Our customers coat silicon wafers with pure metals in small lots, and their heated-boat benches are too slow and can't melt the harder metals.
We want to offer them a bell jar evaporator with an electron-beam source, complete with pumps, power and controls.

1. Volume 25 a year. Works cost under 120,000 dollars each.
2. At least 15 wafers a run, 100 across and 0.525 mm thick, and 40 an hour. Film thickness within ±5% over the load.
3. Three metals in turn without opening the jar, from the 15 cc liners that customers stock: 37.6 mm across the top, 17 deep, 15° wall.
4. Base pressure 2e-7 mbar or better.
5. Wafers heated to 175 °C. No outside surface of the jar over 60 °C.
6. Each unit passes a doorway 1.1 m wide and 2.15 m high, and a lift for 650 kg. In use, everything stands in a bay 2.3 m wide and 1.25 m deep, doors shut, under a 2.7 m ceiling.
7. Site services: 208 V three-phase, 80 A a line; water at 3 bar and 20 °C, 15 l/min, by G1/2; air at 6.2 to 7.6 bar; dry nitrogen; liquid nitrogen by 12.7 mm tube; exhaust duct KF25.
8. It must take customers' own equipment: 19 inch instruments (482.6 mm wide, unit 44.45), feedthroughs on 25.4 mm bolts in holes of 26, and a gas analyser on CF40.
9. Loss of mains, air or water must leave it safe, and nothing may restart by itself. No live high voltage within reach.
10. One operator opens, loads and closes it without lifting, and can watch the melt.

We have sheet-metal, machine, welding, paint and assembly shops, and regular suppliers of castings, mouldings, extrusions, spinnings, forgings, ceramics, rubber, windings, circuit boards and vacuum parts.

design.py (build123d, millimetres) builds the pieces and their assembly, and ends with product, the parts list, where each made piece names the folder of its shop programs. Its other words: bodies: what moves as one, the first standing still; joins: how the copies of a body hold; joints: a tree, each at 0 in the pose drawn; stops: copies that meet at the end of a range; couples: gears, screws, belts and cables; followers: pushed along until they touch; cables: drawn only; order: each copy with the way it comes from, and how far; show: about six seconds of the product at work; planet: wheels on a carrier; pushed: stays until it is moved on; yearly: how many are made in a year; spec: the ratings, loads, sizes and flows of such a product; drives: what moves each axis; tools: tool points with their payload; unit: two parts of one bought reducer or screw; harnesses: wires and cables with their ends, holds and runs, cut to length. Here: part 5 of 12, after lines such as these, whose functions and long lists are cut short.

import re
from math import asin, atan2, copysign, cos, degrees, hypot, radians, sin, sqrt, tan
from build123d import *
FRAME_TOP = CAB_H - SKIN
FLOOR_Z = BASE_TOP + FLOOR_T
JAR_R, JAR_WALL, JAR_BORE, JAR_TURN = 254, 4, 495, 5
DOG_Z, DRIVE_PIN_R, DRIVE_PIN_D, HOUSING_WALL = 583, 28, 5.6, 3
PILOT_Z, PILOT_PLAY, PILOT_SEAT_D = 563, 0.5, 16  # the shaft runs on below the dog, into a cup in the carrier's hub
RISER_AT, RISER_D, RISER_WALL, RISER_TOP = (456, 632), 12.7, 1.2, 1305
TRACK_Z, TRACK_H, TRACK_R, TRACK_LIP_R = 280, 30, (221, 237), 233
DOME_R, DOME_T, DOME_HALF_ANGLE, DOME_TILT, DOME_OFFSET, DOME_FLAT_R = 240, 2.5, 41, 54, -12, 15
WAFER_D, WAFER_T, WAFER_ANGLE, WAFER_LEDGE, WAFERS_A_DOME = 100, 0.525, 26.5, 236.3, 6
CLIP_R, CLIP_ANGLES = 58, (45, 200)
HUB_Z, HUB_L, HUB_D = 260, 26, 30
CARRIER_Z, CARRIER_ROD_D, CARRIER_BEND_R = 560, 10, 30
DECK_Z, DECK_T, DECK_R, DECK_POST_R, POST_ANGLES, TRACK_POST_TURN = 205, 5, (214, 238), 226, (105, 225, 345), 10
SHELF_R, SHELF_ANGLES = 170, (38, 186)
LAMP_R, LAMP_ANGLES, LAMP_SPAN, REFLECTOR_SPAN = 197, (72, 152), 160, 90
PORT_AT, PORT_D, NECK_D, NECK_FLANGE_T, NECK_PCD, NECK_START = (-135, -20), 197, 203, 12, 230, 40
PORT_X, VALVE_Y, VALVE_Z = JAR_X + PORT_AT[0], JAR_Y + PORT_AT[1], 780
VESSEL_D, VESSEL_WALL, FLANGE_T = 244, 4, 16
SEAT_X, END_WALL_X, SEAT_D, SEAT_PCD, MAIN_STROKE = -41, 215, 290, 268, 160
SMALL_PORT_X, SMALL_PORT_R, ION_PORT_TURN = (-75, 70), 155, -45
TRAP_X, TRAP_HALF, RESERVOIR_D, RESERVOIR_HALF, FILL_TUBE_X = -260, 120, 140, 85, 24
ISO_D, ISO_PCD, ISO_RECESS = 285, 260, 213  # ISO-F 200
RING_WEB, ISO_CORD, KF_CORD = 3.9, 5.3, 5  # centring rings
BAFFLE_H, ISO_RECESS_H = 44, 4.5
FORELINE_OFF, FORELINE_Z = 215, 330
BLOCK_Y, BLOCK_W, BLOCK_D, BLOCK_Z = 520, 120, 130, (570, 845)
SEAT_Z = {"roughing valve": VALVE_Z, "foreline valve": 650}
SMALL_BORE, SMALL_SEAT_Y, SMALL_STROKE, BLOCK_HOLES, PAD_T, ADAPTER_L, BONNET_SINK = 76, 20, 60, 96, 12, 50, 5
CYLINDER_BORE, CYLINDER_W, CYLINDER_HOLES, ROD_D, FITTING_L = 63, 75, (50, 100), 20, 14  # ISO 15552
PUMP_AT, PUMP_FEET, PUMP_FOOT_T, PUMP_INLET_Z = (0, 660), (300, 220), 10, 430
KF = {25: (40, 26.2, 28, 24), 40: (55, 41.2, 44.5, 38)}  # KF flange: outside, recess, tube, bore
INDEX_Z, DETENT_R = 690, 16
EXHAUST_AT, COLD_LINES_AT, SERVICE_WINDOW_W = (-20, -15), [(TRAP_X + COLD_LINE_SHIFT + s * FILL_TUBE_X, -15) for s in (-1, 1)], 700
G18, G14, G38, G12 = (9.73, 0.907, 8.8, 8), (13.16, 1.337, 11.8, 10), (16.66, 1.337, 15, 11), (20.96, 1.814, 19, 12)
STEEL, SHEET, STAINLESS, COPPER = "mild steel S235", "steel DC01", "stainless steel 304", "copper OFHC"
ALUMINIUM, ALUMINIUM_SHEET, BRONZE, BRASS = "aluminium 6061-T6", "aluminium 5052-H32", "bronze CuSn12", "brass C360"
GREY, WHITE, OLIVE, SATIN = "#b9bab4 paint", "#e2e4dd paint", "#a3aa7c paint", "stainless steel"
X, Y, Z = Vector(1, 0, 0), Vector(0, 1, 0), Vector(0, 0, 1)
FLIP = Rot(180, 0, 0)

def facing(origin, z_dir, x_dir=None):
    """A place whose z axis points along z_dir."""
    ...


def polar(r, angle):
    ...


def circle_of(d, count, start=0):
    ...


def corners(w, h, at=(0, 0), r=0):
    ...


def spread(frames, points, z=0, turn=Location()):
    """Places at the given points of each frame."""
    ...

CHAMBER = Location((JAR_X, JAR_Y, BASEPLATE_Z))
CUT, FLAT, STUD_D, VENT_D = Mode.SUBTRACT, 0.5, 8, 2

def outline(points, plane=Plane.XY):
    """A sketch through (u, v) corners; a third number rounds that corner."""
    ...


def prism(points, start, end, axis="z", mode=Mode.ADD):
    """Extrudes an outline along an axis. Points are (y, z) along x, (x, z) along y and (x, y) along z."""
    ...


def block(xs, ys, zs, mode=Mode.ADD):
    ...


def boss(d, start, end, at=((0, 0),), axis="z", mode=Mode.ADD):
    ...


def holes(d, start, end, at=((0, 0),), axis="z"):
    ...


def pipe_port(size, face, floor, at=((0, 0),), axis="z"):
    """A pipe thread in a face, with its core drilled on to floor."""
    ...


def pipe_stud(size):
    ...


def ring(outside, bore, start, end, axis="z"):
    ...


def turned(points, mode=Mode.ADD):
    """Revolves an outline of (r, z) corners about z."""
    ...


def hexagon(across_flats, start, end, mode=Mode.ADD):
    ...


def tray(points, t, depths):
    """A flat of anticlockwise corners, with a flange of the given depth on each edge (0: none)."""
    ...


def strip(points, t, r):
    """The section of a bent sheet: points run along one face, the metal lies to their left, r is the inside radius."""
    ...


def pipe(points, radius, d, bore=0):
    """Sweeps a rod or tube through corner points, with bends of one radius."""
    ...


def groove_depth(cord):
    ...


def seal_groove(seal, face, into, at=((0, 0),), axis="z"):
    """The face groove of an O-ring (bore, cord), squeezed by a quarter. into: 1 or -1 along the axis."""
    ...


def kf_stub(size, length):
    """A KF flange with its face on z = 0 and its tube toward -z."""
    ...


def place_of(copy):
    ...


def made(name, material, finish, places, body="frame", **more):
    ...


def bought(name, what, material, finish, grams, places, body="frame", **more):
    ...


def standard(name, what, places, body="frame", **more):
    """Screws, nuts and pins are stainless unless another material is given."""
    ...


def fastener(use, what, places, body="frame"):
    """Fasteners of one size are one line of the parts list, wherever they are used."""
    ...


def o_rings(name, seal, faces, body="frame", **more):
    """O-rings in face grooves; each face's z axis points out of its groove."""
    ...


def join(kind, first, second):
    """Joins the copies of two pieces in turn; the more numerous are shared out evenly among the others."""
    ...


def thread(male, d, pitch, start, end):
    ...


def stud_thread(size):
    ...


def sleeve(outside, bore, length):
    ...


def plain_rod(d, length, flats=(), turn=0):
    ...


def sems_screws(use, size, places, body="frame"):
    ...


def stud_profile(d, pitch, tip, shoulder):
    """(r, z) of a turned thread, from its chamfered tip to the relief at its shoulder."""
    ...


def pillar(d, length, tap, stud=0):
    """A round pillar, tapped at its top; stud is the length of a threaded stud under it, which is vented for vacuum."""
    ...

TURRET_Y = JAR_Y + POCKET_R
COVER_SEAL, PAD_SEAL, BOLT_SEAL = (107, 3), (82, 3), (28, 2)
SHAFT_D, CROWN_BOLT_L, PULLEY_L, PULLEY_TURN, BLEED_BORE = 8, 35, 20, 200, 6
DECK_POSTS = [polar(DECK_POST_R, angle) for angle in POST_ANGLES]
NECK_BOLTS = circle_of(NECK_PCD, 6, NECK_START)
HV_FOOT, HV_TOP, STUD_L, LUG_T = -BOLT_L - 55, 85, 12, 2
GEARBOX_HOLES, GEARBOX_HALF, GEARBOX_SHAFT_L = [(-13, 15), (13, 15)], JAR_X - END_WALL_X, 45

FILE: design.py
join("press", "Shutter actuator hub", "Shutter shaft")  # the hub's own collet

# ---------------------------------------------------------------- deck, track and lamps

DECK_TOP, LAMP_D, LAMP_H = DECK_Z + DECK_T, 10, 18
LAMPS = [Rot(0, 0, angle - 90) * Pos(0, LAMP_R) for angle in LAMP_ANGLES]
LAMP_HOLDERS, REFLECTOR_SCREWS = [(-LAMP_SPAN / 2, 0), (LAMP_SPAN / 2, 0)], [(-REFLECTOR_SPAN / 2, 0), (REFLECTOR_SPAN / 2, 0)]
HOLDER_R, HOLDER_TURN, HOLDER_H = hypot(LAMP_R, LAMP_SPAN / 2), degrees(atan2(LAMP_SPAN / 2, LAMP_R)), LAMP_H + 9
BEAD_D, BEAD_BORE, BEAD_PITCH, LINK_RISE, LEAD_TURN = 9, 5, 6.5, 22, 47
# The periscope's cheek, by radius and height over the deck; the foot, the upper mirror and the lower mirror are folded from it
PERISCOPE_T, PERISCOPE_W, PERISCOPE_SCREWS = 1, 82, [(225, -18), (225, -62)]
PERISCOPE_CHEEK = [(218, 2), (232, 2), (212, 37), (184, 55), (187, 28), (213, 3)]
PERISCOPE = Rot(0, 0, JAR_TURN) * facing((-PERISCOPE_W / 2, 0, DECK_TOP), -X, -Y)
PERISCOPE_SEATS = [PERISCOPE * facing((r, PERISCOPE_T, w), Y) for r, w in PERISCOPE_SCREWS]
LINK_HALF = HOLDER_R * sin(radians((LAMP_ANGLES[1] - LAMP_ANGLES[0]) / 2 - HOLDER_TURN)) - 8
BEAD_PATH = Edge.make_three_point_arc((-LINK_HALF, 0, HOLDER_H - 1), (0, 0, HOLDER_H + LINK_RISE), (LINK_HALF, 0, HOLDER_H - 1))


def make_deck_post():
    return pillar(16, DECK_Z, 6, STUD_L)


def make_shield_deck():
    with BuildPart() as part:
        ring(2 * DECK_R[1], 2 * DECK_R[0], 0, DECK_T)
        shelf = outline([(SHELF_R, 0), (DECK_POST_R, 0), (DECK_POST_R, DECK_T), (SHELF_R, DECK_T)], Plane.XZ)
        revolve(shelf.rotate(Axis.Z, SHELF_ANGLES[0]), Axis.Z, SHELF_ANGLES[1] - SHELF_ANGLES[0])
        holes(6.6, 0, DECK_T, DECK_POSTS)
        holes(4, 0, DECK_T, [(p.position.X, p.position.Y) for p in spread(LAMPS, LAMP_HOLDERS + REFLECTOR_SCREWS) + PERISCOPE_SEATS])
    return part.part


def make_track_post():
    with BuildPart() as part:
        prism(corners(10, 25), 0, TRACK_Z - TRACK_H - DECK_TOP)
    return part.part


def make_track_ring():
    inner, outer = TRACK_R
    with BuildPart() as part:
        turned([(inner, -TRACK_H), (outer, -TRACK_H), (outer, 4), (TRACK_LIP_R, 4), (TRACK_LIP_R, 0), (inner, 0)])
        for z in (-20, -8):
            turned(corners(3, 4, (outer, z)), CUT)
    return part.part


def make_periscope():
    """Mirror-polished sheet. The lower mirror's back shades the window, which sees the melt by way of the upper one; that stays a mirror as it is coated."""
    with BuildPart() as part:
        tray(PERISCOPE_CHEEK, PERISCOPE_T, (PERISCOPE_W - 10, 0, PERISCOPE_W, 0, PERISCOPE_W, 0))
        holes(4.5, 0, PERISCOPE_T, PERISCOPE_SCREWS, "y")
    return part.part


def make_lamp_reflector():
    with BuildPart() as part:
        prism(strip([(-20, 14), (-8, 0), (8, 0), (20, 28)], 0.8, 1), -65, 65, "x")
        holes(4.5, 0, 0.8, REFLECTOR_SCREWS)
    return part.part


def make_lamp_holder():
    with BuildPart() as part:
        boss(16, 0, HOLDER_H)
        boss(4, -6, 0)
        holes(LAMP_D, -8, 8, [(0, LAMP_H)], "x")
    return part.part


def make_lead_beads():
    """Ceramic beads that nest along a lamp's lead."""
    count = int(BEAD_PATH.length / BEAD_PITCH) - 2
    with BuildPart() as part:
        with Locations(*[BEAD_PATH @ (0.5 + (k - (count - 1) / 2) * BEAD_PITCH / BEAD_PATH.length) for k in range(count)]):
            Sphere(BEAD_D / 2)
        with BuildSketch(Plane(BEAD_PATH @ 0, z_dir=BEAD_PATH % 0)) as section:
            Circle(BEAD_BORE / 2)
        sweep(section.sketch, BEAD_PATH, mode=CUT)
    return part.part


def make_quartz_lamp():
    return plain_rod(LAMP_D, LAMP_SPAN + 20)


LAMP_FRAMES = [CHAMBER * Pos(0, 0, DECK_TOP) * lamp for lamp in LAMPS]
made("Deck post", STAINLESS, SATIN, spread(CHAMBER, DECK_POSTS), threads=[thread(True, STUD_D, 1.25, 0, -STUD_L)])
made("Shield deck", STAINLESS, SATIN, CHAMBER * Pos(0, 0, DECK_Z))
fastener("Deck screw", "ISO4017 M6x16 vented", spread(CHAMBER, DECK_POSTS, DECK_TOP))
made("Track post", STAINLESS, SATIN, [CHAMBER * Rot(0, 0, angle + TRACK_POST_TURN) * Pos(sum(TRACK_R) / 2, 0, DECK_TOP) for angle in POST_ANGLES])
made("Track ring", STAINLESS, SATIN, CHAMBER * Pos(0, 0, TRACK_Z))
made("Periscope", STAINLESS, "chrome", CHAMBER * PERISCOPE)
sems_screws("Periscope screw", "M4x8", [CHAMBER * seat for seat in PERISCOPE_SEATS])
made("Lamp reflector", STAINLESS, SATIN, LAMP_FRAMES)
sems_screws("Reflector screw", "M4x8", spread(LAMP_FRAMES, REFLECTOR_SCREWS, 0.8))
bought("Lamp holder", "ceramic lamp clip on an M4 stud", "ceramic steatite", "white ceramic", 12, spread(LAMP_FRAMES, LAMP_HOLDERS), threads=[thread(True, 4, 0.7, 0, -6)])
bought("Quartz lamp", "quartz infrared lamp 120 V 1000 W", "glass", "clear", 20, [frame * facing((-LAMP_SPAN / 2 - 10, 0, LAMP_H), X) for frame in LAMP_FRAMES])
LINK = CHAMBER * Rot(0, 0, sum(LAMP_ANGLES) / 2 - 90) * Pos(0, sqrt(HOLDER_R**2 - (LINK_HALF + 8) ** 2), DECK_TOP)
LEADS = [place_of(f"Lamp holder-{k}") * Rot(0, 0, turn) * Pos(LINK_HALF + 8, 0) for k, turn in ((2, -LEAD_TURN), (3, 180 + LEAD_TURN))]
bought("Lead beads", "steatite fish-spine beads 9 x 5, a string 110 long", "ceramic steatite", "#c9b27c ceramic", 10, [LINK, *LEADS])
join("weld", "Track post", "Shield deck")
join("weld", "Track post", "Track ring")
join("clamp", "Lamp holder", "Quartz lamp")

# ---------------------------------------------------------------- planetary

DOME_OUTER = DOME_R + DOME_T
DOME_CENTRE_Z = TRACK_Z - DOME_OUTER * cos(radians(DOME_TILT + DOME_HALF_ANGLE))
FLAT_IN = sqrt(DOME_R**2 - DOME_FLAT_R**2)
FLAT_OUT = FLAT_IN + DOME_T
WAFER_SEATS = [Rot(0, 0, 360 / WAFERS_A_DOME * (k + 0.5)) * Rot(0, WAFER_ANGLE, 0) * Pos(0, 0, WAFER_LEDGE) for k in range(WAFERS_A_DOME)]
CLIP_SEATS = [seat * Rot(0, 0, angle) * Pos(CLIP_R, 0) for seat in WAFER_SEATS for angle in CLIP_ANGLES]
FINGER_Z, FINGER_T, FINGER_HEEL, CLIP_SPRING_L, CLIP_WIRE_D, CARRIER_HUB_D, CARRIER_HUB_H = 2, 0.6, 6, 6.5, 0.4, 70, 16
WAFER_OPENING_D, WAFER_POCKET_D, DOME_HOLE_D = WAFER_D - 4, WAFER_D + 0.8, 5.5
SHIM_PACK_T, DOME_STUD_L = 3, 14  # 0 to 6 of shims set each rim on its circle within 0.2, whatever the welding has left
CLIP_HOLES = [(3, 0), (2.5, FINGER_HEEL + FINGER_T / 2)]  # size and place, for the post and for the detent of the clip's heel


def make_wafer_dome():
    """A spherical cap about the origin; its rim rolls on the track."""
    with BuildPart() as part:
        with BuildSketch(Plane.XZ):
            with BuildLine():
                rims = [polar(r, 90 - DOME_HALF_ANGLE) for r in (DOME_R, DOME_OUTER)]
                flats = [(sqrt(r**2 - z**2), z) for r, z in ((DOME_R, FLAT_IN), (DOME_OUTER, FLAT_OUT))]
                RadiusArc(flats[0], rims[0], DOME_R)
                RadiusArc(flats[1], rims[1], DOME_OUTER)
                Line(*rims)
                Polyline(flats[0], (DOME_HOLE_D / 2, FLAT_IN), (DOME_HOLE_D / 2, FLAT_OUT), flats[1])
            make_face()
        revolve(axis=Axis.Z)
        with Locations(*WAFER_SEATS):
            Cylinder(WAFER_OPENING_D / 2, 30, mode=CUT)
            Cylinder(WAFER_POCKET_D / 2, 15, align=(Align.CENTER, Align.CENTER, Align.MIN), mode=CUT)  # pocket of a 100 mm wafer
        for d, x in CLIP_HOLES:
            with Locations(*spread(CLIP_SEATS, [(x, 0)])):
                Cylinder(d / 2, 16, mode=CUT)
    return part.part


def make_wafer():
    with BuildPart() as part:
        boss(WAFER_D, 0, WAFER_T)
        block((-20, 20), (-WAFER_D, -sqrt(WAFER_D**2 - 32.5**2) / 2), (0, WAFER_T), CUT)
    return part.part


def make_clip_post():
    head = FINGER_Z + FINGER_T + CLIP_SPRING_L
    with BuildPart() as part:
        turned([(0, -3.5), (1.515, -3.5), (1.515, head), (3, head), (3, head + 1.5), (0, head + 1.5)])
    return part.part


def make_clip_finger():
    """Lifted against its spring, the heel leaves its detent and the finger swings off the wafer."""
    with BuildPart() as part:
        prism(strip([(-13, WAFER_T), (-9.5, WAFER_T), (-6, FINGER_Z), (FINGER_HEEL, FINGER_Z), (FINGER_HEEL, -4)], FINGER_T, FINGER_T), -3, 3, "y")
        for s in (-1, 1):
            block((0, 2 * FINGER_HEEL), (s * 1.1, s * 3), (-4, -2.4), CUT)
        holes(3.2, 0, 5)
    return part.part


def make_clip_spring():
    return sleeve(5, 5 - 2 * CLIP_WIRE_D, CLIP_SPRING_L)


def make_dome_spindle():
    collar = FLAT_OUT + SHIM_PACK_T - HUB_Z
    with BuildPart() as part:
        turned([(0, collar - DOME_STUD_L), *stud_profile(5, 0.8, collar - DOME_STUD_L, collar), (9, collar), (9, -2), (4.5, -2), (4.5, 0), (3, 0), (3, HUB_L - 2),
                *stud_profile(5, 0.8, HUB_L + 10, HUB_L - 2)[::-1], (0, HUB_L + 10)])
    return part.part


def make_shim_pack():
    return sleeve(12, 6.1, SHIM_PACK_T)


def shim_packs(use, places, body):
    bought("Shim pack", "pack of six shim washers DIN 988, 6 x 12 x 0.5", STAINLESS, SATIN, 2, places, body, use=use)


def make_dome_hub():
    seat = 18.99 / 2
    with BuildPart() as part:
        turned([(seat, 0), (HUB_D / 2, 0), (HUB_D / 2, HUB_L), (seat, HUB_L), (seat, HUB_L - 6), (8, HUB_L - 6), (8, 6), (seat, 6)])
        holes(CARRIER_ROD_D, -HUB_D, -11, [(0, HUB_L / 2)], "x")
    return part.part


def make_dome_bearing_outer():
    return sleeve(19, 10.8, 6)


def make_dome_bearing_inner():
    return sleeve(10.2, 6, 6)


DOME_SEAT = Location((DOME_OFFSET, 0, DOME_CENTRE_Z), (0, DOME_TILT, 0))


def carrier_arm_path():
    end = (DOME_SEAT * Pos(-11, 0, HUB_Z + HUB_L / 2)).position - Z * CARRIER_Z
    knee = end.X + end.Z / tan(radians(DOME_TILT))
    return [(CARRIER_HUB_D / 2 - 12, 0, 0), (knee, 0, 0), tuple(end)]


def make_carrier_arm():
    with BuildPart() as part:
        pipe(carrier_arm_path(), CARRIER_BEND_R, CARRIER_ROD_D)
    return part.part


DOME_ANGLES = (90, 210, 330)


def make_carrier_hub():
    with BuildPart() as part:
        boss(CARRIER_HUB_D, -CARRIER_HUB_H / 2, CARRIER_HUB_H / 2)
        holes(6, -CARRIER_HUB_H / 2, CARRIER_HUB_H / 2, [(DRIVE_PIN_R, 0)])
        holes(PILOT_SEAT_D, -CARRIER_HUB_H / 2, CARRIER_HUB_H / 2)
        with Locations(*[Rot(0, 0, angle) * facing((CARRIER_HUB_D / 2, 0, 0), X) for angle in DOME_ANGLES]):
            Cylinder(CARRIER_ROD_D / 2, 24, mode=CUT)
    return part.part


def make_pilot_cup():  # its funnel finds the crown shaft as the jar comes down, and its bore takes the drive pin's side push
    seat, bore = PILOT_SEAT_D / 2 + 0.02, (SHAFT_D + PILOT_PLAY) / 2
    with BuildPart() as part:
        turned([(0, -14), (seat - 0.5, -14), (seat, -12), (seat, 0), (14, 0), (14, 11), (bore + 8, 11), (bore, 3), (bore, -9), (0, -9)])
    return part.part


def make_drive_pin():  # pointed, so that the dog can't come down on it
    with BuildPart() as part:
        turned([(0, 0), (2.7, 0), (3.015, 1), (3.015, 24.5), (DRIVE_PIN_D / 2, 26), (DRIVE_PIN_D / 2, 44), (0.2, 50), (0, 50)])
    return part.part


DOMES = [CHAMBER * Rot(0, 0, angle) * DOME_SEAT for angle in DOME_ANGLES]
DOME_BODIES = ["dome 1", "dome 2", "dome 3"]
HUBS = [dome * Pos(0, 0, HUB_Z) for dome in DOMES]
CLIPS = [dome * seat for dome in DOMES for seat in CLIP_SEATS]
DOME_BEARINGS = [hub * end for hub in HUBS for end in (Pos(0, 0, 6) * FLIP, Pos(0, 0, HUB_L - 6))]
made("Carrier hub", STAINLESS, SATIN, CHAMBER * Pos(0, 0, CARRIER_Z), "carrier")
made("Pilot cup", "bronze CuAl10", "bronze", CHAMBER * Pos(0, 0, CARRIER_Z + CARRIER_HUB_H / 2), "carrier")
made("Drive pin", "stainless steel 303", SATIN, CHAMBER * Pos(DRIVE_PIN_R, 0, CARRIER_Z - CARRIER_HUB_H / 2), "carrier")
made("Carrier arm", STAINLESS, SATIN, [CHAMBER * Location((0, 0, CARRIER_Z), (0, 0, angle)) for angle in DOME_ANGLES], "carrier")
made("Dome hub", STAINLESS, SATIN, HUBS, "carrier")
standard("Dome bearing outer", "BEARING 626", DOME_BEARINGS, "carrier")  # stainless, open and dry-lubricated
standard("Dome bearing inner", "BEARING 626", DOME_BEARINGS, DOME_BODIES)
made("Dome spindle", "stainless steel 303", SATIN, HUBS, DOME_BODIES)
fastener("Spindle nut", "ISO4032 M5", spread(HUBS, [(0, 0)], HUB_L), DOME_BODIES)
fastener("Spindle lock nut", "ISO4032 M5", spread(HUBS, [(0, 0)], HUB_L + 4.7), DOME_BODIES)
shim_packs("Dome shims", spread(DOMES, [(0, 0)], FLAT_OUT), DOME_BODIES)
made("Wafer dome", STAINLESS, SATIN, DOMES, DOME_BODIES)
fastener("Dome nut", "ISO4032 M5", spread(DOMES, [(0, 0)], FLAT_IN, FLIP), DOME_BODIES)
bought("Wafer", "silicon wafer 100", "crystal silicon", "chrome", 9.6, [dome * seat for dome in DOMES for seat in WAFER_SEATS], DOME_BODIES, prop=True)
made("Clip finger", STAINLESS, SATIN, CLIPS, DOME_BODIES)
made("Clip spring", STAINLESS, SATIN, spread(CLIPS, [(0, 0)], FINGER_Z + FINGER_T), DOME_BODIES)
made("Clip post", "stainless steel 303", SATIN, CLIPS, DOME_BODIES)
join("weld", "Carrier arm", "Carrier hub")
join("weld", "Carrier arm", "Dome hub")
for pair in (("Drive pin", "Carrier hub"), ("Pilot cup", "Carrier hub"), ("Dome bearing outer", "Dome hub"), ("Dome bearing inner", "Dome spindle"), ("Clip post", "Wafer dome")):
    join("press", *pair)


# ---------------------------------------------------------------- main valve

VALVE_SEAL, SEAT_SEAL, ROD_SEAL, POPPET_SEAL = (203, 4), (242, 4), (ROD_D, 3), (78, 4)
VESSEL_BORE = VESSEL_D - 2 * VESSEL_WALL
SEAT_BOLTS, BLOCK_BOLTS = circle_of(SEAT_PCD, 8, 22.5), corners(BLOCK_HOLES, BLOCK_HOLES)
ATMOSPHERE_SWITCH_AT, ATMOSPHERE_LEAD = (-85, 5), (0, -14, 50)
DISC_T, DISC_HUB, DISC_PIN, ROD_END, GLAND_DEPTH, CYLINDER_FLANGE_T, DOVETAIL_W = 12, 28, 20, 8, 4, 12, 7
CYLINDER_SPIGOT_D, CYLINDER_SPIGOT_L, ROD_PASSAGE = 45, 3, ROD_D + 0.6
RELEASE_PIN_HOLE, RELEASE_PIN_EYE, RELEASE_PIN_GRIP = 6, 7.5, 36
ROD_SEAL_Z = -CYLINDER_SPIGOT_L - GLAND_DEPTH / 2


def make_valve_body():
    with BuildPart() as part:
        ring(VESSEL_D, VESSEL_BORE, SEAT_X + FLANGE_T - PORT_X, END_WALL_X - FLANGE_T - PORT_X, "x")
        holes(PORT_D, 0, VESSEL_D)
        holes(SMALL_BORE, 0, VESSEL_D, axis="y")
        holes(KF[25][2], -VESSEL_D, 0, [(x, 0) for x in SMALL_PORT_X])
        with Locations(Rot(ION_PORT_TURN, 0, 0) * Pos(0, 0, -VESSEL_D / 2)):
            Cylinder(KF[25][2] / 2, 4 * VESSEL_WALL, mode=CUT)
    return part.part


def saddle_tube(outside, bore, reach):
    """A branch along z that sits on a vessel whose axis is x."""
    with BuildPart() as part:
        ring(outside, bore, 0, reach)
        holes(VESSEL_D, -outside, outside, axis="x")
    return part.part


def make_valve_neck():
    return saddle_tube(NECK_D, PORT_D, FRAME_TOP - NECK_FLANGE_T - VALVE_Z)


def make_neck_flange():
    with BuildPart() as part:
        ring(NECK_PCD + 20, PORT_D, -NECK_FLANGE_T, 0)
        seal_groove(VALVE_SEAL, 0, -1)
        holes(9, -NECK_FLANGE_T, 0, NECK_BOLTS)
    return part.part


def make_body_flange():
    with BuildPart() as part:
        ring(SEAT_D, VESSEL_BORE, -FLANGE_T, 0)
        seal_groove(SEAT_SEAL, 0, -1)
        holes(8, -FLANGE_T, 0, SEAT_BOLTS)
    return part.part


def rod_gland():
    """The passage of a valve rod. The cylinder's flange lies on z = 0, and its spigot centres the rod and closes the O-ring's room."""
    holes(ROD_PASSAGE, -FLANGE_T, 0)
    holes(ROD_D + 1.6 * ROD_SEAL[1], -CYLINDER_SPIGOT_L - GLAND_DEPTH, 0)
    holes(CYLINDER_SPIGOT_D, -CYLINDER_SPIGOT_L, 0)
    holes(6, -10, 0, corners(*CYLINDER_HOLES))


def make_valve_end_wall():
    with BuildPart() as part:
        boss(VESSEL_D, -FLANGE_T, 0)
        rod_gland()
        holes(G18[0], -FLANGE_T, 0, [ATMOSPHERE_SWITCH_AT])
        holes(4, -11, 0, [(TURRET_Y - VALVE_Y + y, INDEX_Z - VALVE_Z + z) for y, z in GEARBOX_HOLES])
    return part.part


def make_atmosphere_switch():  # lets the hoist rise only once the jar is vented
    with BuildPart() as part:
        pipe_stud(G18)
        hexagon(24, 0, 18)
        turned([(0, 18), (14, 18), (14, 58, 3), (0, 58)])
        holes(4, -6, 12)
    return part.part


def make_roughing_branch():
    return saddle_tube(SMALL_BORE + 6, SMALL_BORE, BLOCK_Y - PAD_T - VALVE_Y)


def square_pad(bore, t):
    prism(corners(BLOCK_W, BLOCK_W, r=10), 0, t)
    holes(bore, 0, t)
    holes(9, 0, t, BLOCK_BOLTS)


def make_roughing_flange():
    with BuildPart() as part:
        square_pad(SMALL_BORE, PAD_T)
    return part.part


def make_gauge_port():
    return kf_stub(25, SMALL_PORT_R - VESSEL_BORE / 2 + 1)


def valve_disc(d, seal, pin_hole=5.98):
    """A valve plate with its sealing face on z = 0, pinned to the rod. The O-ring lies under the inner lip of a dovetail groove."""
    depth, root = groove_depth(seal[1]), DOVETAIL_W
    mouth = root - 2 * depth * tan(radians(30))
    middle = (sum(seal) + mouth - sqrt(seal[1] ** 2 - depth**2)) / 2
    with BuildPart() as part:
        turned([(0, 0), (d / 2, 0), (d / 2, DISC_T), (18, DISC_T), (18, DISC_HUB), (ROD_D / 2 + 0.05, DISC_HUB), (ROD_D / 2 + 0.05, ROD_END), (0, ROD_END)])
        turned([(middle - mouth / 2, 0), (middle + mouth / 2, 0), (middle + root / 2, depth), (middle - root / 2, depth)], CUT)
        holes(root + 1, 0, depth, [(0, middle)])  # the cutter's way in, which vents the groove
        holes(pin_hole, -18, 18, [(0, DISC_PIN)], "y")
    return part.part


def make_main_valve_plate():
    with BuildPart() as part:
        add(valve_disc(220, VALVE_SEAL, RELEASE_PIN_HOLE))
        turned(corners(30, 4, (30, DISC_T + 2)))
    return part.part


def make_main_plate_pin():
    """Drawn by hand through the baseplate's port, with the valve open. The plate then turns face up under the port for a new O-ring, and the cylinder draws out with its rod for a new rod seal."""
    knob = RELEASE_PIN_GRIP + 28
    with BuildPart() as part:
        turned([(0, -7), (2, -7), (2.97, -5.5), (2.97, RELEASE_PIN_GRIP), (3.8, RELEASE_PIN_GRIP), (3.8, knob), (7, knob + 4), (7, knob + 6), (2.5, knob + 6), (2.5, knob + 9), (0, knob + 9)])
        with Locations((-2.3, 0, -1.1), (2.3, 0, -1.1)):
            Sphere(1.2)
    return part.part


CYLINDER_L = {MAIN_STROKE: 281, SMALL_STROKE: 196}  # by stroke; the short ones have room for their spring
TIE_ROD_D, PISTON_Z, REED_LEAD = 8, (50, 80), (6, 9, 0)


def cylinder_ports(stroke):
    return CYLINDER_FLANGE_T + 20, CYLINDER_FLANGE_T + CYLINDER_L[stroke] - 20


def air_cylinder(stroke):
    """A cylinder with a front flange on z = 0 and two push-in fittings toward +x."""
    side, end = CYLINDER_W, CYLINDER_FLANGE_T + CYLINDER_L[stroke]
    with BuildPart() as part:
        boss(CYLINDER_SPIGOT_D - 0.1, -CYLINDER_SPIGOT_L, 0)
        prism(corners(side, CYLINDER_HOLES[1] + 20, r=4), 0, CYLINDER_FLANGE_T)
        prism(corners(side, side, r=8), CYLINDER_FLANGE_T, CYLINDER_FLANGE_T + 32)
        boss(CYLINDER_BORE + 6, CYLINDER_FLANGE_T, end)
        boss(TIE_ROD_D, CYLINDER_FLANGE_T, end, corners(side - 2 * TIE_ROD_D, side - 2 * TIE_ROD_D))
        prism(corners(side, side, r=8), end - 32, end)
        boss(12, side / 2, side / 2 + FITTING_L, [(0, z) for z in cylinder_ports(stroke)], "x")
        holes(CYLINDER_BORE, PISTON_Z[0] - 1, PISTON_Z[1] + stroke)
        holes(ROD_D + 0.1, -CYLINDER_SPIGOT_L, PISTON_Z[0])
        holes(6.6, 0, CYLINDER_FLANGE_T, corners(*CYLINDER_HOLES))
    return part.part


def piston_rod(reach, eye=6):
    """The extended rod of a cylinder whose flange stands reach from the valve seat."""
    with BuildPart() as part:
        boss(ROD_D, ROD_END - reach, PISTON_Z[0])
        boss(CYLINDER_BORE - 0.1, *PISTON_Z)
        holes(eye, -ROD_D, ROD_D, [(0, DISC_PIN - reach + (eye - 6) / 2)], "y")
    return part.part


def make_reed_switch():
    """Clips over a tie rod, whose axis is z, from the side toward +x."""
    with BuildPart() as part:
        prism([(-3, -6), (REED_LEAD[0], -6, 3), (REED_LEAD[0], 15, 2), (-6, 15), (-6, 6), (-3, 6)], -11, 11)
        holes(TIE_ROD_D, -11, 11)
        block((-6, 0), (0.3 - TIE_ROD_D / 2, TIE_ROD_D / 2 - 0.3), (-11, 11), CUT)
    return part.part


def reed_switches(use, cylinder, stroke, angle):
    """Two switches on the tie rod at that angle, beside the piston of the shut and of the open valve."""
    rod = place_of(cylinder) * Rot(0, 0, angle) * Pos((CYLINDER_W - 2 * TIE_ROD_D) / sqrt(2), 0, sum(PISTON_Z) / 2)
    bought("Reed switch", "clip-on cylinder reed switch with lead, 24 V 0.5 A", "PA6", "black plastic", 12, [rod, rod * Pos(0, 0, stroke)], use=use)
    join("snap", use, cylinder)


def make_main_cylinder():
    return air_cylinder(MAIN_STROKE)


def make_main_cylinder_rod():
    return piston_rod(END_WALL_X - SEAT_X, RELEASE_PIN_EYE)  # the wide eye is found by feel; the rod pushes with its end, and only pulls by the pin


VALVE = Location((PORT_X, VALVE_Y, VALVE_Z))
SEAT, END_WALL = facing((SEAT_X, VALVE_Y, VALVE_Z), X), facing((END_WALL_X, VALVE_Y, VALVE_Z), X)
NECK, TRAP = Location((PORT_X, VALVE_Y, FRAME_TOP)), Location((TRAP_X, VALVE_Y, VALVE_Z))
GAUGE_PORTS = [VALVE * facing((x, 0, -SMALL_PORT_R), -Z) for x in SMALL_PORT_X] + [TRAP * facing((0, SMALL_PORT_R, 0), Y), VALVE * Rot(ION_PORT_TURN, 0, 0) * facing((0, 0, -SMALL_PORT_R), -Z)]
DISC_PIN_AT = facing((0, -18, DISC_PIN), Y)
MAIN_CYLINDER = "air cylinder ISO 15552 63 x 160 with long stainless rod and magnetic piston"
made("Valve body", STAINLESS, SATIN, VALVE)
made("Valve neck", STAINLESS, SATIN, VALVE)
made("Neck flange", STAINLESS, SATIN, NECK)
o_rings("Valve seal", VALVE_SEAL, NECK, use="Neck seal")
fastener("Neck bolt", "ISO4017 M8x20", spread(NECK, NECK_BOLTS, -NECK_FLANGE_T, FLIP))
made("Body flange", STAINLESS, SATIN, SEAT * FLIP)
o_rings("Seat seal", SEAT_SEAL, SEAT * FLIP)
made("Valve end wall", STAINLESS, SATIN, END_WALL)
bought("Atmosphere switch", "vacuum switch G1/8 with face seal, closing 20 mbar under the room's pressure, 24 V 1 A", STAINLESS, SATIN, 110, END_WALL * Pos(*ATMOSPHERE_SWITCH_AT), threads=[stud_thread(G18)])
made("Roughing branch", STAINLESS, SATIN, VALVE * facing((0, 0, 0), Y))
made("Roughing flange", STAINLESS, SATIN, facing((PORT_X, BLOCK_Y, VALVE_Z), -Y))
made("Gauge port", STAINLESS, SATIN, GAUGE_PORTS)
made("Main valve plate", STAINLESS, SATIN, SEAT, "main valve")
o_rings("Valve seal", VALVE_SEAL, SEAT * FLIP, "main valve", use="Main plate seal")
bought("Main plate pin", "quick-release ball lock pin 6 x 36, all stainless, dry", STAINLESS, SATIN, 22, SEAT * DISC_PIN_AT, "main valve")
standard("Rod seal", "ORING {}x{}".format(*ROD_SEAL), END_WALL * Pos(0, 0, ROD_SEAL_Z), material="rubber FKM", use="Main rod seal")
bought("Main cylinder", MAIN_CYLINDER, ALUMINIUM, "aluminium", 2600, END_WALL)
bought("Main cylinder rod", MAIN_CYLINDER, STAINLESS, SATIN, 1000, END_WALL, "main valve")
fastener("Main cylinder screw", "ISO4762 M6x20", spread(END_WALL, corners(*CYLINDER_HOLES), CYLINDER_FLANGE_T))
for name in ("Valve neck", "Body flange", "Valve end wall", "Roughing branch", "Gauge port-1", "Gauge port-2", "Gauge port-4"):
    join("weld", name, "Valve body")
join("weld", "Neck flange", "Valve neck")
join("weld", "Roughing flange", "Roughing branch")
join("snap", "Main plate pin", "Main valve plate")

# ---------------------------------------------------------------- cold trap, baffle and diffusion pump

ISO_BOLTS, TRAP_LID_T, RESERVOIR_END_T, FILL_TUBE_D, ANALYSER_R, ANALYSER_TUBE_D = circle_of(ISO_PCD, 12, 15), 12, 3, RISER_D, 165, 38
FILL_TUBES = [(-FILL_TUBE_X, 0), (FILL_TUBE_X, 0)]
# The cold can draws each tube 0.07 inward. They are welded only to a thin land at the lid's top, and have 42 of free length to give in.
FILL_LAND_T, FILL_RELIEF_D = 2, 16
TRAP_FOOT = TRAP * Pos(0, 0, -TRAP_HALF - FLANGE_T)
BAFFLE = TRAP_FOOT * Pos(0, 0, -RING_WEB - BAFFLE_H)
DIFFUSION_PUMP = BAFFLE * Pos(0, 0, -RING_WEB)
CF40_T, CF40_BOLTS = 12.7, circle_of(58.7, 6)
BAFFLE_TUBE_D, BAFFLE_TUBE_L, BAFFLE_TUBE_HOLE = 9.5, ISO_D + 50, 9.6
# Each slot steps aside by more than its own width, so no straight line passes; 275 cm2 of them pass about 850 l/s
CHEVRON_W, CHEVRON_PITCH, CHEVRON_FIRST, CHEVRON_CORNER, CHEVRON_LENGTHS = 12, 19.8, 9.5, 5, (208, 198, 178, 146, 86)
COIL_Z, COIL_STUB_R, HEATER_BOX = [-225 - 18 * k for k in range(5)], 130, (-140, 0, -435)


def make_seat_plate():
    with BuildPart() as part:
        ring(SEAT_D, PORT_D, -FLANGE_T, 0)
        holes(9, -FLANGE_T, 0, SEAT_BOLTS)
    return part.part


def make_trap_branch():
    return saddle_tube(NECK_D, PORT_D, SEAT_X - FLANGE_T - TRAP_X)


def make_trap_body():
    with BuildPart() as part:
        ring(VESSEL_D, VESSEL_BORE, -TRAP_HALF, TRAP_HALF)
        holes(PORT_D, 0, VESSEL_D, axis="x")
        holes(KF[25][2], 0, VESSEL_D, axis="y")
        holes(ANALYSER_TUBE_D, -VESSEL_D, 0, axis="x")
    return part.part


def make_trap_flange():  # ISO-F 200, tapped
    with BuildPart() as part:
        ring(ISO_D, ISO_RECESS, 0, FLANGE_T)
        holes(10, 0, FLANGE_T, ISO_BOLTS)
    return part.part


def make_trap_lid():
    with BuildPart() as part:
        boss(VESSEL_D, 0, TRAP_LID_T)
        holes(FILL_TUBE_D, 0, TRAP_LID_T, FILL_TUBES)
        holes(FILL_RELIEF_D, 0, TRAP_LID_T - FILL_LAND_T, FILL_TUBES)
        with Locations(*[(x, y, TRAP_LID_T - FILL_LAND_T + 0.5) for x, y in FILL_TUBES]):
            Cone(FILL_RELIEF_D / 2, FILL_TUBE_D / 2, 1, mode=CUT)
    return part.part


def make_reservoir_wall():
    return sleeve(RESERVOIR_D, RESERVOIR_D - 4, 2 * RESERVOIR_HALF)


def make_reservoir_bottom():
    with BuildPart() as part:
        boss(RESERVOIR_D, 0, RESERVOIR_END_T)
    return part.part


def make_reservoir_top():
    with BuildPart() as part:
        boss(RESERVOIR_D, 0, RESERVOIR_END_T)
        holes(FILL_TUBE_D, 0, RESERVOIR_END_T, FILL_TUBES)
    return part.part


def cf40_flange():
    """A CF40 flange with its knife edge toward +z and its face on z = 0."""
    turned([(0, -CF40_T), (35, -CF40_T), (35, 0), (24.15, 0), (24.15, -0.65 - 3.2 * tan(radians(20))), (20.95, -0.65), (20.75, -1.2), (0, -1.2)])


def make_analyser_port():
    length = ANALYSER_R - VESSEL_BORE / 2 + 2
    with BuildPart() as part:
        cf40_flange()
        boss(ANALYSER_TUBE_D, -length, -CF40_T)
        holes(35, -length, 0)
        holes(6, -CF40_T, 0, CF40_BOLTS)
    return part.part


def make_analyser_gasket():
    with BuildPart() as part:
        turned([(18.5, -1), (20.85, -1), (20.95, -0.8), (21.5, -1), (24.07, -1), (24.07, 1), (21.5, 1), (20.95, 0.8), (20.85, 1), (18.5, 1)])
    return part.part


def make_analyser_blank():
    with BuildPart() as part:
        cf40_flange()
        holes(6.7, -CF40_T, 0, CF40_BOLTS)
    return part.part


def make_iso_ring():
    lip, half = (ISO_RECESS - 0.3) / 2, RING_WEB / 2
    with BuildPart() as part:
        turned([(lip - 3, -half - 2), (lip, -half - 2), (lip, -half), (lip + 9, -half), (lip + 9, half), (lip, half), (lip, half + 2), (lip - 3, half + 2)])
        Torus(lip + 4.5, ISO_CORD / 2)
    return part.part


def chevron_slots():
    """The floor of each slanted half of a chevron, with z toward its mouth, and its length."""
    step = BAFFLE_H / 2 - ISO_RECESS_H
    return [(Plane((s * (CHEVRON_FIRST + k * CHEVRON_PITCH + step), 0, BAFFLE_H / 2), x_dir=Y, z_dir=(-s, 0, up)).offset(-CHEVRON_W / 2), length)
            for up in (1, -1) for s in (1, -1) for k, length in enumerate(CHEVRON_LENGTHS)]


def make_baffle_ring():
    """The chevrons are the webs between slots milled from both faces; the water tube lies in the middle bar, outside the vacuum."""
    with BuildPart() as part:
        boss(ISO_D, 0, BAFFLE_H)
        holes(ISO_RECESS, 0, ISO_RECESS_H)
        holes(ISO_RECESS, BAFFLE_H - ISO_RECESS_H, BAFFLE_H)
        for floor, length in chevron_slots():
            extrude(outline(corners(length, CHEVRON_W, r=CHEVRON_CORNER), floor), BAFFLE_H, dir=floor.z_dir, mode=CUT)
        holes(11, 0, BAFFLE_H, ISO_BOLTS)
        holes(BAFFLE_TUBE_HOLE, -ISO_D, ISO_D, [(0, BAFFLE_H / 2)], "y")
    return part.part


def make_baffle_tube():
    return sleeve(BAFFLE_TUBE_D, BAFFLE_TUBE_D - 2, BAFFLE_TUBE_L)

def make_diffusion_pump():
    foreline, bottom = FORELINE_Z - DIFFUSION_PUMP.position.Z, -470
    with BuildPart() as part:
        turned([(0, bottom), (108, bottom), (108, bottom + 70), (95, bottom + 80), (95, -210), (112, -180, 30), (112, -120, 30), (100, -95), (100, -FLANGE_T), (ISO_D / 2, -FLANGE_T), (ISO_D / 2, 0), (0, 0)])
        with Locations(*[(0, 0, z) for z in COIL_Z]):
            Torus(98, 5)
        for s, z in ((-1, COIL_Z[0]), (1, COIL_Z[-1])):
            boss(BAFFLE_TUBE_D, s * 98, s * COIL_STUB_R, [(0, z)], "y")
            holes(BAFFLE_TUBE_D - 2, s * 98, s * COIL_STUB_R, [(0, z)], "y")
        prism(corners(50, 50, HEATER_BOX[1:], 4), HEATER_BOX[0], -100, "x")
        boss(60, 0, FORELINE_OFF + 34, [(0, foreline - 90)], "x")
        with Locations((FORELINE_OFF, 0, foreline)):
            add(kf_stub(40, 80))
        turned([(0, bottom + 60), (92, bottom + 60), (92, -ISO_RECESS_H), (ISO_RECESS / 2, -ISO_RECESS_H), (ISO_RECESS / 2, 0), (0, 0)], CUT)
        holes(54, 0, FORELINE_OFF + 30, [(0, foreline - 90)], "x")
        holes(KF[40][3], foreline - 90, foreline, [(FORELINE_OFF, 0)])
        jets = [p for r, z in ((62, -330), (46, -240), (32, -150), (18, -60)) for p in ((r, z + 14), (r + 14, z), (r + 14, z + 4), (r - 14, z + 34))]
        turned([(0, bottom + 60), (62, bottom + 60), *jets, (0, -26)])
        holes(11, -FLANGE_T, 0, ISO_BOLTS)
    return part.part


ANALYSER = TRAP * facing((-ANALYSER_R, 0, 0), -X)
made("Seat plate", STAINLESS, SATIN, SEAT)
fastener("Seat bolt", "ISO4762 M8x25", spread(SEAT, SEAT_BOLTS, -FLANGE_T, FLIP))
made("Trap branch", STAINLESS, SATIN, TRAP * facing((0, 0, 0), X, Z))
made("Trap body", STAINLESS, SATIN, TRAP)
made("Trap flange", STAINLESS, SATIN, TRAP_FOOT)
made("Trap lid", STAINLESS, SATIN, TRAP * Pos(0, 0, TRAP_HALF))
made("Reservoir wall", STAINLESS, SATIN, TRAP * Pos(0, 0, -RESERVOIR_HALF))
made("Reservoir bottom", STAINLESS, SATIN, TRAP * Pos(0, 0, -RESERVOIR_HALF - RESERVOIR_END_T))
made("Reservoir top", STAINLESS, SATIN, TRAP * Pos(0, 0, RESERVOIR_HALF))
made("Tube nipple", STAINLESS, SATIN, spread(TRAP, FILL_TUBES, RESERVOIR_HALF), use="Fill tube")
bought("Analyser port", "CF40 half nipple, tapped", STAINLESS, SATIN, 290, ANALYSER, threads=[thread(False, 6, 1, (x, y, 0), (x, y, -CF40_T)) for x, y in CF40_BOLTS])
bought("Analyser gasket", "CF40 copper gasket", COPPER, "copper", 13, ANALYSER * Pos(0, 0, 0.15))
bought("Analyser blank", "CF40 blank flange", STAINLESS, SATIN, 340, ANALYSER * Pos(0, 0, 0.3) * FLIP)
fastener("Analyser bolt", "ISO4762 M6x20", spread(ANALYSER, CF40_BOLTS, 13))
bought("ISO ring", "ISO200 centring ring with FKM O-ring", "rubber FKM", "black rubber", 110, [face * Pos(0, 0, -RING_WEB / 2) for face in (TRAP_FOOT, BAFFLE)])
made("Baffle ring", ALUMINIUM, "aluminium", BAFFLE)
made("Baffle tube", "copper", "copper", BAFFLE * facing((0, -BAFFLE_TUBE_L / 2, BAFFLE_H / 2), Y))
join("glue", "Baffle tube", "Baffle ring")  # heat-conducting epoxy
bought("Diffusion pump", "water-cooled oil diffusion pump 2400 l/s, ISO-F 200, 208 V 2200 W with thermal cut-out", STAINLESS, SATIN, 30000, DIFFUSION_PUMP)
fastener("Stack bolt", "ISO4017 M10x80", spread(DIFFUSION_PUMP, ISO_BOLTS, -FLANGE_T, FLIP))
for name in ("Trap branch", "Trap flange", "Trap lid", "Gauge port-3", "Analyser port"):
    join("weld", name, "Trap body")
for pair in (("Seat plate", "Trap branch"), ("Reservoir bottom", "Reservoir wall"), ("Reservoir top", "Reservoir wall"), ("Fill tube", "Reservoir top"), ("Fill tube", "Trap lid")):
    join("weld", *pair)

# ---------------------------------------------------------------- roughing manifold and vane pump

BLOCK_MID_Y, CLAMP_GAP, CLAMP_EAR_H, BELLOWS_WALL = BLOCK_Y + BLOCK_D / 2, 2, 9, 0.2
GALLERY_D, POPPET_ROOM_D, EXHAUST_D, EXHAUST_TAIL_L, PUMP_OUTLET = 50, 96, 22, 26, (EXHAUST_AT[0] - PUMP_AT[0], 30, 280)
SIDE_PORTS_AT = [(SMALL_SEAT_Y / 2, SEAT_Z["foreline valve"]), (BLOCK_D / 2, 590)]  # the gauge on the diffusion pump's side of the foreline seat, the vent in the gallery
BONNETS = [facing((PORT_X, BLOCK_Y + BLOCK_D + FLANGE_T, z), Y, -X) for z in SEAT_Z.values()]
SMALL_SEATS = [facing((PORT_X, BLOCK_Y + SMALL_SEAT_Y, z), Y) for z in SEAT_Z.values()]
BLOCK_PADS = [facing((PORT_X, BLOCK_Y, z), -Y) for z in SEAT_Z.values()] + [facing((PORT_X, BLOCK_MID_Y, BLOCK_Z[0]), -Z)]
KF40_FACES = [pad * Location((0, 0, ADAPTER_L), (0, 0, turn)) for pad, turn in zip(BLOCK_PADS[1:], (90, 0))] + [Pos(TRAP_X + FORELINE_OFF, VALVE_Y, FORELINE_Z), Pos(PORT_X, BLOCK_MID_Y, PUMP_INLET_Z)]
HOSE_ENDS = [face * Pos(0, 0, RING_WEB) * FLIP for face in KF40_FACES]


def make_manifold_block():
    seats, middle = [(0, z - BLOCK_Z[0]) for z in SEAT_Z.values()], [(0, BLOCK_D / 2)]
    taps = [(x, z + v) for _, z in seats for x, v in BLOCK_BOLTS]
    with BuildPart() as part:
        block((-BLOCK_W / 2, BLOCK_W / 2), (0, BLOCK_D), (0, BLOCK_Z[1] - BLOCK_Z[0]))
        holes(SMALL_BORE, 0, SMALL_SEAT_Y, seats, "y")
        holes(POPPET_ROOM_D, SMALL_SEAT_Y, BLOCK_D, seats, "y")
        holes(GALLERY_D, 0, seats[0][1], middle)
        pipe_port(G18, -BLOCK_W / 2, 0, [(y, z - BLOCK_Z[0]) for y, z in SIDE_PORTS_AT], "x")
        seal_groove(PAD_SEAL, 0, 1, seats, "y")
        seal_groove(PAD_SEAL, 0, 1, middle)
        seal_groove(COVER_SEAL, BLOCK_D, -1, seats, "y")
        holes(8, 0, 16, taps, "y")
        holes(8, BLOCK_D - 16, BLOCK_D, taps, "y")
        holes(8, 0, 16, corners(BLOCK_HOLES, BLOCK_HOLES, middle[0]))
    return part.part


def make_hose_adapter():  # KF40
    with BuildPart() as part:
        square_pad(KF[40][3], PAD_T)
        with Locations((0, 0, ADAPTER_L)):
            add(kf_stub(40, ADAPTER_L - PAD_T))
    return part.part


def make_valve_bonnet():
    with BuildPart() as part:
        prism(corners(BLOCK_W, BLOCK_W, r=10), -FLANGE_T, 0)
        holes(9, -FLANGE_T, 0, BLOCK_BOLTS)
        holes(14, -BONNET_SINK, 0, BLOCK_BOLTS)
        rod_gland()
    return part.part


def make_valve_poppet():
    return valve_disc(POPPET_ROOM_D - 2, POPPET_SEAL)


def make_small_cylinder():
    return air_cylinder(SMALL_STROKE)


def make_small_cylinder_rod():
    return piston_rod(BLOCK_D + FLANGE_T - SMALL_SEAT_Y)


def make_foreline_hose():
    start, end = HOSE_ENDS[0].position, HOSE_ENDS[2].position
    shift, cuff = Pos(-start), 15
    points = [start - Y * cuff, start - Y * 75, start - Y * 75 - Z * 110, end + Z * 65, end + Z * cuff]
    with BuildPart() as part:
        pipe([tuple(p - start) for p in points], 55, 48, 40)
        with Locations(shift * HOSE_ENDS[0], shift * HOSE_ENDS[2]):
            add(kf_stub(40, cuff))
    return part.part


def make_pump_bellows():
    length, cuff, waves, r = HOSE_ENDS[1].position.Z - HOSE_ENDS[3].position.Z, 10, 14, KF[40][3] / 2 + 1
    wall = [(r + out, length / 2 + 4 * (k - waves / 2) + rise) for k in range(waves) for out, rise in ((0, 1), (6, 1), (6, 3), (0, 3))]
    with BuildPart() as part:
        with Locations(FLIP, Pos(0, 0, length)):
            add(kf_stub(40, cuff))
        turned(strip([(r, cuff), *wall, (r, length - cuff)], BELLOWS_WALL, 0.7))
    return part.part


def make_vane_pump():
    inlet = (PORT_X - PUMP_AT[0], BLOCK_MID_Y - PUMP_AT[1])
    with BuildPart() as part:
        prism(corners(PUMP_FEET[0] + 40, PUMP_FEET[1] + 30, r=10), 0, PUMP_FOOT_T)
        block((-150, 120), (-60, 60), (0, 20))
        prism(corners(180, 250, (0, 137), 25), -220, 50, "x")
        for k in range(6):
            block((-205, 35), (-96, 96), (70 + 26 * k, 76 + 26 * k))
        prism(corners(210, 270, (0, 147), 12), 50, 135, "x")
        boss(130, 135, 180, [(0, 140)], "x")
        boss(180, 180, 430, [(0, 140)], "x")
        prism(corners(100, 100, (290, 0), 8), 215, 275)
        boss(36, 262, PUMP_OUTLET[2], [PUMP_OUTLET[:2]])
        boss(EXHAUST_D, 262, PUMP_OUTLET[2] + EXHAUST_TAIL_L, [PUMP_OUTLET[:2]])
        holes(EXHAUST_D - 5, 200, PUMP_OUTLET[2] + EXHAUST_TAIL_L, [PUMP_OUTLET[:2]])
        with Locations((*inlet, PUMP_INLET_Z - FLOOR_Z)):
            add(kf_stub(40, 60))
        holes(KF[40][3], 200, PUMP_INLET_Z - FLOOR_Z, [inlet])
        holes(11, 0, PUMP_FOOT_T, corners(*PUMP_FEET))
    return part.part


def kf_ring(size):
    _, recess, _, bore = KF[size]
    lip, half = recess / 2 - 0.1, RING_WEB / 2
    with BuildPart() as part:
        turned([(bore / 2, -half - 2), (lip, -half - 2), (lip, -half), (lip + 3, -half), (lip + 3, half), (lip, half), (lip, half + 2), (bore / 2, half + 2)])
        Torus(lip + 3, KF_CORD / 2)
    return part.part


def clamp_ear(size):
    return KF[size][0] / 2 + 12


def kf_clamp(size):
    """One half of a two-screw clamp, on the side of +y."""
    rim, bore, slope = KF[size][0] / 2, KF[size][2] / 2 + 1.5, tan(radians(15))
    flank = [(r, RING_WEB / 2 + 3 + (rim - r) * slope) for r in (bore, rim + 2.25)]
    with BuildPart() as part:
        turned([(bore, -9), (rim + 7, -9, 2), (rim + 7, 9, 2), (bore, 9), *flank, *[(r, -z) for r, z in flank[::-1]]])
        block((-2 * rim, 2 * rim), (-2 * rim, CLAMP_GAP / 2), (-9, 9), CUT)
        for s, hole in ((1, 5.5), (-1, 5)):
            block((s * (rim + 4), s * (rim + 18)), (CLAMP_GAP / 2, CLAMP_EAR_H), (-6, 6))
            holes(hole, 0, CLAMP_EAR_H, [(s * clamp_ear(size), 0)], "y")
    return part.part


def make_kf40_ring():
    return kf_ring(40)


def make_kf40_clamp():
    return kf_clamp(40)


def make_kf25_ring():
    return kf_ring(25)


def make_kf25_clamp():
    return kf_clamp(25)


def kf25_head(d, length):
    with BuildPart() as part:
        add(kf_stub(25, 22))
        turned([(0, -22), (d / 2, -22, 2), (d / 2, -length, 4), (0, -length)])
    return part.part


def make_rough_gauge():
    return kf25_head(32, 80)


VENT_INLET = (0, 19 + FITTING_L, -40)


def make_vent_valve():
    with BuildPart() as part:
        add(kf25_head(38, 55))
        prism(corners(32, 36, r=3), -95, -55)
        boss(14, 15, VENT_INLET[1], [(0, VENT_INLET[2])], "y")
    return part.part


def make_foreline_gauge():
    with BuildPart() as part:
        pipe_stud(G18)
        hexagon(14, 0, 12)
        turned([(0, 12), (16, 12, 2), (16, 70, 4), (0, 70)])
        holes(5, -6, 50)
    return part.part


def make_pump_vent_valve():
    with BuildPart() as part:
        pipe_stud(G18)
        hexagon(19, 0, 26)
        prism(corners(28, 22, r=3), 26, 58)
        boss(11, 0, 28, [(0, 15)], "x")  # sintered air filter
        holes(4, -6, 15)
    return part.part


def make_ion_gauge():
    return kf25_head(58, 150)


# Without air or current the spring holds a poppet on its seat against the 535 N of a vented jar; the atmosphere itself holds the main plate shut
SMALL_VALVES, SMALL_CYLINDER = list(SEAT_Z), "double-acting air cylinder 63 x 60 with a fail-safe spring that extends it (800 to 1350 N), long stainless rod and magnetic piston"
GAUGE_HEADS = [port * Pos(0, 0, RING_WEB) * FLIP for port in GAUGE_PORTS]
made("Manifold block", ALUMINIUM, "aluminium", Pos(PORT_X, BLOCK_Y, BLOCK_Z[0]))
o_rings("Pad seal", PAD_SEAL, BLOCK_PADS, use="Manifold seal")
made("Hose adapter", ALUMINIUM, "aluminium", BLOCK_PADS[1:])
fastener("Manifold bolt", "ISO4762 M8x25", spread(BLOCK_PADS[0], BLOCK_BOLTS, PAD_T))
fastener("Adapter bolt", "ISO4762 M8x25", spread(BLOCK_PADS[1:], BLOCK_BOLTS, PAD_T))
o_rings("Cover seal", COVER_SEAL, spread(BONNETS, [(0, 0)], -FLANGE_T), use="Bonnet seal")
made("Valve bonnet", ALUMINIUM, "aluminium", BONNETS)
fastener("Bonnet bolt", "ISO4762 M8x25", spread(BONNETS, BLOCK_BOLTS, -BONNET_SINK))
standard("Rod seal", "ORING {}x{}".format(*ROD_SEAL), spread(BONNETS, [(0, 0)], ROD_SEAL_Z), material="rubber FKM", use="Small rod seal")
bought("Small cylinder", SMALL_CYLINDER, ALUMINIUM, "aluminium", 2300, BONNETS)
bought("Small cylinder rod", SMALL_CYLINDER, STAINLESS, SATIN, 700, BONNETS, SMALL_VALVES)
fastener("Small cylinder screw", "ISO4762 M6x20", spread(BONNETS, corners(*CYLINDER_HOLES), CYLINDER_FLANGE_T))
reed_switches("Roughing reed", "Small cylinder-1", SMALL_STROKE, -45)
reed_switches("Foreline reed", "Small cylinder-2", SMALL_STROKE, 45)
reed_switches("Main reed", "Main cylinder-1", MAIN_STROKE, -135)
made("Valve poppet", STAINLESS, SATIN, SMALL_SEATS, SMALL_VALVES)
o_rings("Poppet seal", POPPET_SEAL, [seat * FLIP for seat in SMALL_SEATS], SMALL_VALVES)
fastener("Poppet pin", "ISO2338 6x36", [seat * DISC_PIN_AT for seat in SMALL_SEATS], SMALL_VALVES)
bought("Vane pump", "two-stage rotary vane pump 40 m3/h with oil, 208 V 1500 W", "cast iron", "#5d6670 paint", 72000, Pos(*PUMP_AT, FLOOR_Z))
